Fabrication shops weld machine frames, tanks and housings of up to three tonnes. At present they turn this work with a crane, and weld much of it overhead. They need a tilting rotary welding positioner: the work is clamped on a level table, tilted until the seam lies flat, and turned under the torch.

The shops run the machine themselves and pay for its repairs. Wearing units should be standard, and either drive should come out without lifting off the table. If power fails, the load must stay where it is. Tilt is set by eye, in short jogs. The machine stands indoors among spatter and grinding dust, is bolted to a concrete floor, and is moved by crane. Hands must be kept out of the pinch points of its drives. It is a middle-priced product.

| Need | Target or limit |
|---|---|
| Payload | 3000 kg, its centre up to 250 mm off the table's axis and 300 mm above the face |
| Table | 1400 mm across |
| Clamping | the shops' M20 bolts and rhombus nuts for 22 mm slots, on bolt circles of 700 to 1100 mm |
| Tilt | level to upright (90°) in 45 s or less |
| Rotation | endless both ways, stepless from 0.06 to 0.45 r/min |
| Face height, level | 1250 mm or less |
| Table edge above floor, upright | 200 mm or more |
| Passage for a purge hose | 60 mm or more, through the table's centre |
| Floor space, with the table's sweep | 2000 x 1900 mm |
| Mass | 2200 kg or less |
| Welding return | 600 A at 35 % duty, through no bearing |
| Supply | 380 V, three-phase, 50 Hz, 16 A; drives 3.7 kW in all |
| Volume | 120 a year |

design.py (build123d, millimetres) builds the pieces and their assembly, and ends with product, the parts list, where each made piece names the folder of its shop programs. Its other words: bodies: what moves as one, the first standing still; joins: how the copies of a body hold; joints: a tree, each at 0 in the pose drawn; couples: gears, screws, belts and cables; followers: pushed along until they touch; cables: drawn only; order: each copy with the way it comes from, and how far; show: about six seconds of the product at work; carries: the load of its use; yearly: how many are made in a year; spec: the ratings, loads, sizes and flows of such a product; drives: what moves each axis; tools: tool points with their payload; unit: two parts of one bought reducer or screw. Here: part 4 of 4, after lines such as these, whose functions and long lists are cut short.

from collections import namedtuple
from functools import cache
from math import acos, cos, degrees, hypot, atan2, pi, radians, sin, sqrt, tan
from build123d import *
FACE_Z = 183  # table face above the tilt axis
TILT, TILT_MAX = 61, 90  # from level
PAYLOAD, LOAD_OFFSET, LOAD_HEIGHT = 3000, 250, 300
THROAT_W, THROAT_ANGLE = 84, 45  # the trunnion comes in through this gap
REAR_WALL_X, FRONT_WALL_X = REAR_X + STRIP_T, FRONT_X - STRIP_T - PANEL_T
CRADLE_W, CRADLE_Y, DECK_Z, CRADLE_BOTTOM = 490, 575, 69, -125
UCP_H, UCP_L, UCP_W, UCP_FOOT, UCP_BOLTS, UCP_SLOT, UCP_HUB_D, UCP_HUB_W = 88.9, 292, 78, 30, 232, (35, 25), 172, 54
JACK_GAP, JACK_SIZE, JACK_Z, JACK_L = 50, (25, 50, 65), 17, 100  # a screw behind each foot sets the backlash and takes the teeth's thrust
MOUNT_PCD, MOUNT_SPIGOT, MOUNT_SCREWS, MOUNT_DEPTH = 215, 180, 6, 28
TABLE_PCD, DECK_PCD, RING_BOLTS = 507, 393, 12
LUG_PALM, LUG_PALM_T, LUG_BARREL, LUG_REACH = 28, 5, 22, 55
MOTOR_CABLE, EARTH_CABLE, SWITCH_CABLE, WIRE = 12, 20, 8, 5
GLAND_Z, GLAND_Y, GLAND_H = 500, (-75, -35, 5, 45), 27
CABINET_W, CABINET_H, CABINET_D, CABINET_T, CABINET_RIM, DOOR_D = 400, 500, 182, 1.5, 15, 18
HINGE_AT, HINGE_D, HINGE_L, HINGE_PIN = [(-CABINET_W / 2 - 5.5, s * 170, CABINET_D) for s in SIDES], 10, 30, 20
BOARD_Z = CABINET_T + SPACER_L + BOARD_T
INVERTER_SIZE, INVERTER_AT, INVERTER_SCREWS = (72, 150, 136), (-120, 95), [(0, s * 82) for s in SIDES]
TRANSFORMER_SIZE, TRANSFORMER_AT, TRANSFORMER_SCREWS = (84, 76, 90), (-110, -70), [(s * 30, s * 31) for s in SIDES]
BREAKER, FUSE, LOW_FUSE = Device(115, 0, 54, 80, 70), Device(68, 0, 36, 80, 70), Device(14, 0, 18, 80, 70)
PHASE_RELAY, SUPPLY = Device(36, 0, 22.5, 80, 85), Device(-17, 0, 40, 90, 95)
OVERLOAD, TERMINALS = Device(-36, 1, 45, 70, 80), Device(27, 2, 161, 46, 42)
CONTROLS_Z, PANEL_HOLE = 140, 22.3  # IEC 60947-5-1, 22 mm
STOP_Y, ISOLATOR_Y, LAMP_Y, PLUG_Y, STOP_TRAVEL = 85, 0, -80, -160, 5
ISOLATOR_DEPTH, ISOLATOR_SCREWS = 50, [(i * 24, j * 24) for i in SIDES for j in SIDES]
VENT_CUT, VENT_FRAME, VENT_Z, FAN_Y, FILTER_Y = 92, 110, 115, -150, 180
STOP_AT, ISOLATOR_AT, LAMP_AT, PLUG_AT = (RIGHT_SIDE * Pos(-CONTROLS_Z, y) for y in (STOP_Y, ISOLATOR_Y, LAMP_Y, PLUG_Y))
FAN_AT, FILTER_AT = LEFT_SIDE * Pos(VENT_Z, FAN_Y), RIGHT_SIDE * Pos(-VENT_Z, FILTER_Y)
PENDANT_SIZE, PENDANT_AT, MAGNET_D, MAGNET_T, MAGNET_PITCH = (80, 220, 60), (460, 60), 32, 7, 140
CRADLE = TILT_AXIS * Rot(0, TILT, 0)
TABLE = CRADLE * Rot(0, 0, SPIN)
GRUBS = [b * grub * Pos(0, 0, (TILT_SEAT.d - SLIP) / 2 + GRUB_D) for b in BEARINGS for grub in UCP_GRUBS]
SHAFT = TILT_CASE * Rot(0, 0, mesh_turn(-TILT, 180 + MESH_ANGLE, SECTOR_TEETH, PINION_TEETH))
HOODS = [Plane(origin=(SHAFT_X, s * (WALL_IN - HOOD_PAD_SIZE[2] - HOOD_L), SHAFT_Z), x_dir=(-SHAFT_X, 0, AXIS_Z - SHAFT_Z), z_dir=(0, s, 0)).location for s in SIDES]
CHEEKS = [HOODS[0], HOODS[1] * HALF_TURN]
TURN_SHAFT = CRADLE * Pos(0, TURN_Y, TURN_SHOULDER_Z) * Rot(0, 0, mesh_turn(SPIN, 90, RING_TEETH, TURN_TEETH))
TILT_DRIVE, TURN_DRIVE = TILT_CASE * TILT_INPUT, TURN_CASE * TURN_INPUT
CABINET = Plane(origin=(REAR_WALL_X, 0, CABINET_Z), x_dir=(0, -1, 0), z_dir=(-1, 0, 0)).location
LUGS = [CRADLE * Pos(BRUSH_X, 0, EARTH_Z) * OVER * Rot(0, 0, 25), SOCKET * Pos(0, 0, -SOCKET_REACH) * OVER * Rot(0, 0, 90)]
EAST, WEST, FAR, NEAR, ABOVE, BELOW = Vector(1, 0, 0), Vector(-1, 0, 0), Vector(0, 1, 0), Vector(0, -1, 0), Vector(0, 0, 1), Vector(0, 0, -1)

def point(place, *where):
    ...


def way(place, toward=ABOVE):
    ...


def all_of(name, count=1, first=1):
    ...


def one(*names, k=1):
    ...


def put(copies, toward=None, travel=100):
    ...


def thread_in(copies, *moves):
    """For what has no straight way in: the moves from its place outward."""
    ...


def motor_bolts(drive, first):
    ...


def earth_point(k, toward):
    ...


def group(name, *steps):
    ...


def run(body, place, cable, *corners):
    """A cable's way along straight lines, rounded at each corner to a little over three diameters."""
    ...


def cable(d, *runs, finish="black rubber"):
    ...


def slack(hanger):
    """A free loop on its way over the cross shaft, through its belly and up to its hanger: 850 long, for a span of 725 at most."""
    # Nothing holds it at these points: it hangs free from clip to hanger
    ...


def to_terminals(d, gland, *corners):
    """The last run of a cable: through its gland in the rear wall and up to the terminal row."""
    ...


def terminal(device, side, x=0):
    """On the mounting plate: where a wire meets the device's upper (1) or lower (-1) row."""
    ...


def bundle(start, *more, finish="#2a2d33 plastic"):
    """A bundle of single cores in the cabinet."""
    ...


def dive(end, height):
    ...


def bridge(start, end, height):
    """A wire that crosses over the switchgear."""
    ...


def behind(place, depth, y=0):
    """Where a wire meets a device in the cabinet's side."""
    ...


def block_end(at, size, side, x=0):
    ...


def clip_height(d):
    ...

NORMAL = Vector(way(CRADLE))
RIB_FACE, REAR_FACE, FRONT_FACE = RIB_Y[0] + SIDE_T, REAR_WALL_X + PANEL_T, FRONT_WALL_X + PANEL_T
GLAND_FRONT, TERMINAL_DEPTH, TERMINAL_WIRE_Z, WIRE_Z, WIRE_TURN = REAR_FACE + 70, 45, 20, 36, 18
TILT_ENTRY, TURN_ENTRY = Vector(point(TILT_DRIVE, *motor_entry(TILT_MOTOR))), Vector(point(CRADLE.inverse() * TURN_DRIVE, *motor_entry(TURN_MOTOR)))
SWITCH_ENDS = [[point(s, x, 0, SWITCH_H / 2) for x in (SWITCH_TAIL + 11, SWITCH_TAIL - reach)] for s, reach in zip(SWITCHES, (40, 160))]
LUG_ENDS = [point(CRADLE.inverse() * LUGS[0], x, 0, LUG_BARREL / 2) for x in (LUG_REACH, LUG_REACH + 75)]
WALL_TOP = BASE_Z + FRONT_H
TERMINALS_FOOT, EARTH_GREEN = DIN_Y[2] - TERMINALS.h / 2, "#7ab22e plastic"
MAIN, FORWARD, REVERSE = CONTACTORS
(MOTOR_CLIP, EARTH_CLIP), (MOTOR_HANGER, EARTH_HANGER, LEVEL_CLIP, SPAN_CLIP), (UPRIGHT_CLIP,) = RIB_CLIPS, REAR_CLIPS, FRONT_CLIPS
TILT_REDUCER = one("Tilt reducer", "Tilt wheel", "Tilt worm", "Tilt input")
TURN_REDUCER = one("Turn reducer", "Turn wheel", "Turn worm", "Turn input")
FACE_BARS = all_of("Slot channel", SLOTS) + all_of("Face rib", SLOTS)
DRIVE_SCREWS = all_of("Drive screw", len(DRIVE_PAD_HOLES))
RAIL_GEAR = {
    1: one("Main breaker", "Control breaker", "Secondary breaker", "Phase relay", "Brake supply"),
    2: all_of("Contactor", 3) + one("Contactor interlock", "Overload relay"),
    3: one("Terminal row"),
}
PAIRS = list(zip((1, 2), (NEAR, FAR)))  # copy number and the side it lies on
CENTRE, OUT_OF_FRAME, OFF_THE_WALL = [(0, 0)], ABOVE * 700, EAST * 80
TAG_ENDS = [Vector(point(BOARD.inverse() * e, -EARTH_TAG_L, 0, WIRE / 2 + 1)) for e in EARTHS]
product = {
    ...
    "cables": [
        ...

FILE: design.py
        cable(MOTOR_CABLE,
              run("cradle", CRADLE, MOTOR_CABLE, TURN_ENTRY + FAR * 20, TURN_ENTRY - FAR * 30, (MOTOR_CLIP.x, -200, -50),
                  (MOTOR_CLIP.x, RIB_FACE + clip_height(MOTOR_CABLE), -50), (MOTOR_CLIP.x, RIB_FACE + clip_height(MOTOR_CABLE), CRADLE_BOTTOM - 10)),
              slack(MOTOR_HANGER),
              to_terminals(MOTOR_CABLE, 2, *[(REAR_FACE + clip_height(MOTOR_CABLE), MOTOR_HANGER.x, MOTOR_HANGER.y + z) for z in (20, -50)],
                           (GLAND_FRONT, GLAND_Y[2], GLAND_Z + 95))),
        cable(EARTH_CABLE,
              run("cradle", CRADLE, EARTH_CABLE, *LUG_ENDS, (EARTH_CLIP.x, RIB_FACE + clip_height(EARTH_CABLE), 0),
                  (EARTH_CLIP.x, RIB_FACE + clip_height(EARTH_CABLE), CRADLE_BOTTOM - 10)),
              slack(EARTH_HANGER),
              run("frame", Pos(), EARTH_CABLE, *[(REAR_FACE + clip_height(EARTH_CABLE), EARTH_HANGER.x, EARTH_HANGER.y + z) for z in (20, -20)],
                  *[point(LUGS[1], x, 0, LUG_BARREL / 2) for x in (LUG_REACH + 15, LUG_REACH)])),
        cable(SWITCH_CABLE, to_terminals(SWITCH_CABLE, 1, *SWITCH_ENDS[0],
                                         *[(FRONT_FACE + clip_height(SWITCH_CABLE), UPRIGHT_CLIP.x, z) for z in (SWITCH_ENDS[0][1][2], WALL_TOP + 30)],
                                         *[(FRONT_WALL_X - 46, UPRIGHT_CLIP.x, z) for z in (WALL_TOP + 30, SPAN_CLIP.y)],
                                         *[(REAR_FACE + clip_height(SWITCH_CABLE), y, SPAN_CLIP.y) for y in (UPRIGHT_CLIP.x, SPAN_CLIP.x + 40)],
                                         (GLAND_FRONT, GLAND_Y[1], SPAN_CLIP.y))),
        cable(SWITCH_CABLE, to_terminals(SWITCH_CABLE, 0, *SWITCH_ENDS[1], *[(REAR_FACE + clip_height(SWITCH_CABLE), LEVEL_CLIP.x + y, LEVEL_CLIP.y) for y in (-140, 40)],
                                         (GLAND_FRONT, -200, GLAND_Z))),
        cable(SWITCH_CABLE, run("frame", CABINET, SWITCH_CABLE, point(PLUG_AT, 0, 0, 53), point(PLUG_AT, 0, 0, 100), (CABINET_W / 2 + 100, -480, CONTROLS_Z),
                                (PENDANT_AT[0], -480, PENDANT_SIZE[2] / 2),
                                (PENDANT_AT[0], PENDANT_AT[1] - PENDANT_SIZE[1] / 2 - 20, PENDANT_SIZE[2] / 2))),
        bundle(behind(ISOLATOR_AT, CABINET_T + ISOLATOR_DEPTH, 14), (BREAKER.x, 50, 150), *dive(terminal(BREAKER, 1), 150)),
        bundle(terminal(BREAKER, -1, 18)[:1], terminal(MAIN, 1, 13)[:1]),
        bundle(terminal(BREAKER, -1, -9), terminal(FUSE, -1)),
        bridge(terminal(BREAKER, -1, 7), terminal(PHASE_RELAY, -1), 98),
        bridge(terminal(FUSE, 1), block_end(TRANSFORMER_AT, TRANSFORMER_SIZE, 1, 10), 146),
        bridge(terminal(MAIN, -1, 17), terminal(SUPPLY, -1, 15), 122),
        bridge(terminal(SUPPLY, 1), terminal(FORWARD, 1, 16), 134),
        bridge(terminal(OVERLOAD, 1, -16), terminal(PHASE_RELAY, -1, -7), 106),
        bridge(terminal(OVERLOAD, -1, -16), terminal(TERMINALS, 1, -44), 92),
        bridge(terminal(MAIN, -1, -19), terminal(TERMINALS, 1, 62), 64),
        bundle(terminal(REVERSE, -1, -11), terminal(TERMINALS, 1, -22)),
        bundle(terminal(MAIN, -1, -11), terminal(FORWARD, -1, 5)),
        bundle(terminal(FORWARD, -1, -11), terminal(REVERSE, -1, 5)),
        bundle(terminal(FORWARD, 1, -11), terminal(REVERSE, 1, 5)),
        bundle(terminal(REVERSE, 1, -11), terminal(OVERLOAD, 1)),
        bundle(terminal(OVERLOAD, -1), terminal(TERMINALS, 1, -55)),
        bridge(terminal(MAIN, -1, 5), block_end(INVERTER_AT, INVERTER_SIZE, -1, 24), 112),
        bridge(block_end(INVERTER_AT, INVERTER_SIZE, -1, -24), terminal(TERMINALS, 1, -32), 130),
        bridge(block_end(TRANSFORMER_AT, TRANSFORMER_SIZE, -1, 10), terminal(LOW_FUSE, 1), 155),
        bridge(terminal(LOW_FUSE, -1), terminal(TERMINALS, 1, -66), 100),
        bundle(behind(STOP_AT, 45, 6), (PHASE_RELAY.x, STOP_Y + 6, CONTROLS_Z - BOARD_Z), *dive(terminal(PHASE_RELAY, 1), CONTROLS_Z - BOARD_Z)),
        bundle(behind(STOP_AT, 45, -6), terminal(MAIN, 1, -11)),
        bundle(behind(LAMP_AT, 42), (CABINET_W / 2 - 42 - WIRE_TURN, LAMP_Y, 60), *dive(terminal(TERMINALS, 1, 34), 60)),
        bundle(behind(PLUG_AT, 15), (CABINET_W / 2 - 15 - WIRE_TURN, PLUG_Y, 75), *dive(terminal(TERMINALS, 1, 18), 75)),
        bundle(behind(FAN_AT, 38), *dive(terminal(TERMINALS, 1, -12), VENT_Z - BOARD_Z + 15)),
        bundle(behind(ISOLATOR_AT, CABINET_T + ISOLATOR_DEPTH), (TERMINALS.x + 6, ISOLATOR_Y, 100), *dive(terminal(TERMINALS, 1, 6), 100), finish=EARTH_GREEN),
        bundle(TAG_ENDS[:1], (TERMINALS.x + 50, TAG_ENDS[0].Y, TAG_ENDS[0].Z), terminal(TERMINALS, 1, 50)[:1], finish=EARTH_GREEN),
        bundle(TAG_ENDS[1:2], (TERMINALS.x + 74, TAG_ENDS[1].Y, TAG_ENDS[1].Z), (TERMINALS.x + 74, TAG_ENDS[1].Y + 30, TERMINAL_WIRE_Z), terminal(TERMINALS, -1, 74)[:1], finish=EARTH_GREEN),
        bundle([TAG_ENDS[2], TAG_ENDS[2] + EAST * 25], (-112, -10, 158), (-140, -50, 112), (-105, -74, 112), *dive(terminal(TERMINALS, 1, -76), 112), finish=EARTH_GREEN),  # slack for the door
    ],
    "order": [
        # Frame
        put(all_of("Anchor pad", 6)),
        put(all_of("Rail", 2), ABOVE), put(all_of("Rail nose", 2), EAST), put(all_of("Rail end", 2), WEST),
        put(["Cross channel-1", "Cross channel-3"], ABOVE, 200), put(["Cross channel-2", "Cross channel-4"], ABOVE, 200),
        put(all_of("Side wall", 2), ABOVE), put(all_of("Rear strip", 2), WEST), *(put(f"Front strip-{k}", side, 150) for k, side in PAIRS),
        put("Rear wall-1", ABOVE, 900), put("Front wall-1", ABOVE, 900), put(all_of("Bearing plate", 2), ABOVE, 900),
        put(all_of("Rod lug", 2), WEST, 100), put(all_of("Stop plate", 2), ABOVE, 900),
        *(step for k in (1, 2) for step in (group(f"pad {k}", put(f"Bearing pad-{k}"), put(f"Jack block-{k}", WEST)), put(f"@pad {k}", ABOVE, 700))),
        put(all_of("Top strip", 2), ABOVE), put("Rear cap-1", ABOVE),
        *(put(all_of("Lifting lug", 2, 2 * k - 1), side) for k, side in PAIRS),
        put("Switch arm-1", EAST, 300), put("Switch bracket-1", FAR),
        *(thread_in([f"Hood pad-{k}", f"Hood pad-{k + 2}"], side * -60, OUT_OF_FRAME) for k, side in PAIRS),
        *(step for (k, side), hood in zip(PAIRS, HOODS) for step in (
            thread_in(f"Hood front-{k}", Vector(way(hood, EAST)) * 40, side * -50, OUT_OF_FRAME), thread_in(all_of("Hood screw", 2, 2 * k + 3), side * -50, OUT_OF_FRAME))),
        # Cradle
        *(group(f"sector {k}", put(f"Sector web-{k}"), put(f"Sector rim-{k}", side), put(all_of("Sector bar", 2, 2 * k - 1), NORMAL)) for k, side in PAIRS),
        group("drive pad", put("Drive pad-1"), put("Needle bearing-1", NORMAL), put("Pinion seal-1", NORMAL)),
        group("pinion shaft", put("Pinion shaft-1"), put("Wheel key-1", way(TURN_SHAFT, EAST), 30)),
        group("turn drive", put(TURN_REDUCER), put(one("Turn motor", "Turn cowl", "Turn rotor"), NEAR), *motor_bolts(TURN_DRIVE, 5),
              put("@drive pad", NORMAL), put(all_of("Reducer screw", MOUNT_SCREWS), NORMAL),
              put("@pinion shaft", NORMAL, 260), put("End plate-1", -NORMAL, 30), put("End bolt-1", -NORMAL, 50)),
        *(group(f"end {k}", put(f"Cradle end-{k}"), put(f"Trunnion-{k}", side)) for k, side in PAIRS),
        group("brush gear", put("Earth pad-1"), put("Earth strip-1", -NORMAL), put(all_of("Strip screw", 2), -NORMAL, 30),
              *(put(one("Brush holder", "Brush spring", "Brush", k=k), -NORMAL, 150) for k in (1, 2)),
              put(all_of("Holder screw", 4), -NORMAL, 30), put("Cable lug-1", -NORMAL, 30), put("Lug bolt-1", -NORMAL, 30)),
        group("cradle",
              put("Deck-1"), put(all_of("Cradle side", 2), -NORMAL), put(all_of("Cradle rib", 2), -NORMAL, 200),
              *(put(f"@end {k}", side) for k, side in PAIRS),
              *(step for k, side in PAIRS for step in (
                  put(f"@sector {k}", side, 200), put(all_of("Sector dowel", 2, 2 * k - 1), side, 90), put(all_of("Sector bolt", 4, 4 * k - 3), side, 90))),
              put("@brush gear", -NORMAL, 300), put(all_of("Pad washer", 2), -NORMAL, 200), put(all_of("Pad screw", 2), -NORMAL, 200),
              put(one("Motor cable clip", "Earth cable clip"), -NORMAL, 50), put(all_of("Clip screw", 2), FAR, 20),
              put("@turn drive", -NORMAL, 260), put(DRIVE_SCREWS, -NORMAL, 250), put(all_of("Grease nipple", 2, 3), -NORMAL, 30), put("Warning plate-2", -NORMAL),
              put(one("Slewing inner ring", "Slewing gear ring"), NORMAL), put(all_of("Ring screw", RING_BOLTS), NORMAL),
              put("Pinion guard-1", NORMAL), put(all_of("Guard screw", 2), NORMAL), *(put(f"Thrust shim-{k}", side) for k, side in PAIRS)),

        put("@cradle", Rot(0, -THROAT_ANGLE, 0).x_axis.direction, 700),
        *(step for k, side in PAIRS for step in (
            put(one("Spherical outer ring", "Spherical inner ring", k=k), side),
            group(f"housing {k}", put(f"Trunnion housing-{k}"), put(f"Trunnion plug-{k}", -side), put(f"Grease nipple-{k}", side, 20)),
            put(f"@housing {k}", side), put(all_of("Housing screw", 7, 7 * k - 6), side, 60))),
        # The tilt drive goes in behind the sectors and slides into mesh, and comes out the same way. The jack screws set 0.4 of backlash.
        group("tilt drive",
              put("Cross shaft-1"), put("Middle key-1", way(SHAFT, EAST), 30), put(TILT_REDUCER, NEAR, 800),
              *(put(f"Shaft sleeve-{k}", side, 600) for k, side in PAIRS),
              put(one("Tilt motor", "Tilt cowl", "Tilt brake", "Tilt rotor"), FAR), *motor_bolts(TILT_DRIVE, 1),
              put("Torque rod-1", BELOW), put("Rod bolt-1", NEAR, 120), put("Rod nut-1", FAR, 30),
              *(put(one("Bearing housing", "Bearing outer ring", "Bearing inner ring", k=k), side, 200) for k, side in PAIRS),
              put(all_of("Pinion key", 2), way(SHAFT, EAST), 30), *(put(f"Tilt pinion-{k}", side, 120) for k, side in PAIRS),
              put(all_of("Set screw", 2), way(SHAFT, EAST), 30),
              *(put(f"Grub screw-{k}", way(place), 30) for k, place in enumerate(GRUBS, 1))),
        thread_in("@tilt drive", WEST * 9 + BELOW * 3.9, WEST * (JACK_GAP - 11), ABOVE * 46, WEST * 76 + ABOVE * 80, ABOVE * 400, EAST * 40, OUT_OF_FRAME),
        *(thread_in(f"Foot shim-{k}", side * (UCP_W + 2), WEST * 250, OUT_OF_FRAME) for k, side in PAIRS),
        *(thread_in(all_of(name, 4), ABOVE * 250, WEST * 150, OUT_OF_FRAME) for name in ("Bearing washer", "Bearing bolt")),
        thread_in("Rod bolt-2", NEAR * 250, WEST * 250, 2 * OUT_OF_FRAME), thread_in("Rod nut-2", FAR * 60, WEST * 200, 2 * OUT_OF_FRAME),
        *(step for k in (1, 2) for step in (group(f"jack {k}", put(f"Jack screw-{k}"), put(f"Jack nut-{k}", EAST)), thread_in(f"@jack {k}", WEST * JACK_L, OUT_OF_FRAME))),
        *(step for (k, side), hood, cheek in zip(PAIRS, HOODS, CHEEKS) for step in (
            group(f"hood {k}", put(f"Pinion hood-{k}"), put(all_of("Clinch nut", 2, 2 * k - 1), way(cheek, NEAR), 20)),
            thread_in(f"@hood {k}", Vector(way(hood, WEST)) * 150, WEST * 170, ABOVE * 170, side * -110, OUT_OF_FRAME),
            thread_in(all_of("Hood screw", 2, 2 * k - 1), side * -40, WEST * 260, OUT_OF_FRAME),
            *(thread_in(copies, Vector(way(cheek, FAR)) * 130, WEST * 120, OUT_OF_FRAME) for copies in (f"Hood cheek-{k}", all_of("Cheek screw", 2, 2 * k - 1))))),
        # Table
        group("hub", put("Hub plate-1"), put("Centre plug-1", -NORMAL)),
        group("faceplate", put("Faceplate-1"), put("Backing ring-1", -NORMAL), put(FACE_BARS, -NORMAL), put("Rib cover-1", -NORMAL)),
        put("@hub", NORMAL), put("@faceplate", NORMAL), put(all_of("Table screw", RING_BOLTS), NORMAL),
        # Switches and cabinet
        *(thread_in(copies, FAR * 80, leave) for k, leave in ((1, EAST * 900), (2, OUT_OF_FRAME))
          for copies in (one("Limit switch", "Switch lever", k=k), all_of("Switch screw", 2, 2 * k - 1))),
        put("Switch cable clip-3", EAST, 900), put("Clip screw-7", EAST, 900), put("Welding socket-1", WEST), put(all_of("Socket screw", 2), WEST),
        *(thread_in(copies, OFF_THE_WALL, OUT_OF_FRAME)
          for copies in ("Cable lug-2", "Lug bolt-2", ["Motor cable clip-2", "Earth cable clip-2", *all_of("Switch cable clip", 2)], all_of("Clip screw", 4, 3))),
        group("mounting plate", put("Mounting plate-1"), put(all_of("DIN rail", 3), WEST), put(one("Inverter", "Transformer"), WEST),
              put(all_of("Plate screw", 10), WEST, 150), *earth_point(1, WEST), put("Earth nut-1", EAST, 30),
              *(put(device, WEST) for devices in RAIL_GEAR.values() for device in devices)),
        group("cabinet", put("Cabinet-1"), put(all_of("Cable gland", 4), EAST, 30), put(all_of("Gland nut", 4), WEST, 200)),
        put("@cabinet", WEST), put(all_of("Spacer", 4), WEST, 200), put("@mounting plate", WEST, 200), put(all_of("Cabinet bolt", 4), WEST, 200),
        thread_in(all_of("Cabinet nut", 4), OFF_THE_WALL, OUT_OF_FRAME), *earth_point(2, WEST),
        put(one("Stop button", "Stop mushroom"), NEAR), put(one("Power lamp", "Pendant socket", "Outlet filter"), NEAR),
        put(one("Stop nut", "Lamp nut", "Socket nut"), FAR, 45), put("Filter fan-1", FAR),
        thread_in("Isolator-1", FAR * 20, WEST * 150), put(one("Isolator plate", "Isolator knob"), NEAR), put(all_of("Isolator screw", 4), NEAR, 30),
        put("Cable gland-5", BELOW, 30), put("Gland nut-5", ABOVE, 20),
        group("door", put("Cabinet door-1"), *earth_point(3, EAST)),
        thread_in("@door", ABOVE * (HINGE_PIN + 2), WEST * 100), put(all_of("Door screw", 2), WEST), put("Pendant plug-1", NEAR),
        group("pendant", put("Pendant-1"), put(all_of("Pendant magnet", 2), EAST)), put("@pendant", WEST), put("Mains plug-1", WEST),
        put("Warning plate-1", ABOVE),
    ],
    "show": [
        {"move": {"tilt": -TILT}, "seconds": 1.6},
        {"move": {"rotation": 120}, "seconds": 1.4},
        {"move": {"tilt": TILT_MAX - TILT, "rotation": 180}, "seconds": 2.2},
        {"move": {"rotation": 300}, "seconds": 1.4},
        {"move": {"tilt": 0, "rotation": 360}, "seconds": 1},
    ],
    "spec": {
        "grams": 1900000,
        "volts": 380, "watts": 3700,
        "loads": [{"on": "Faceplate-1", "newtons": round(9.81 * PAYLOAD), "way": list(BELOW), "at": point(TABLE, LOAD_OFFSET, 0, FACE_Z + LOAD_HEIGHT)}],
    },
}
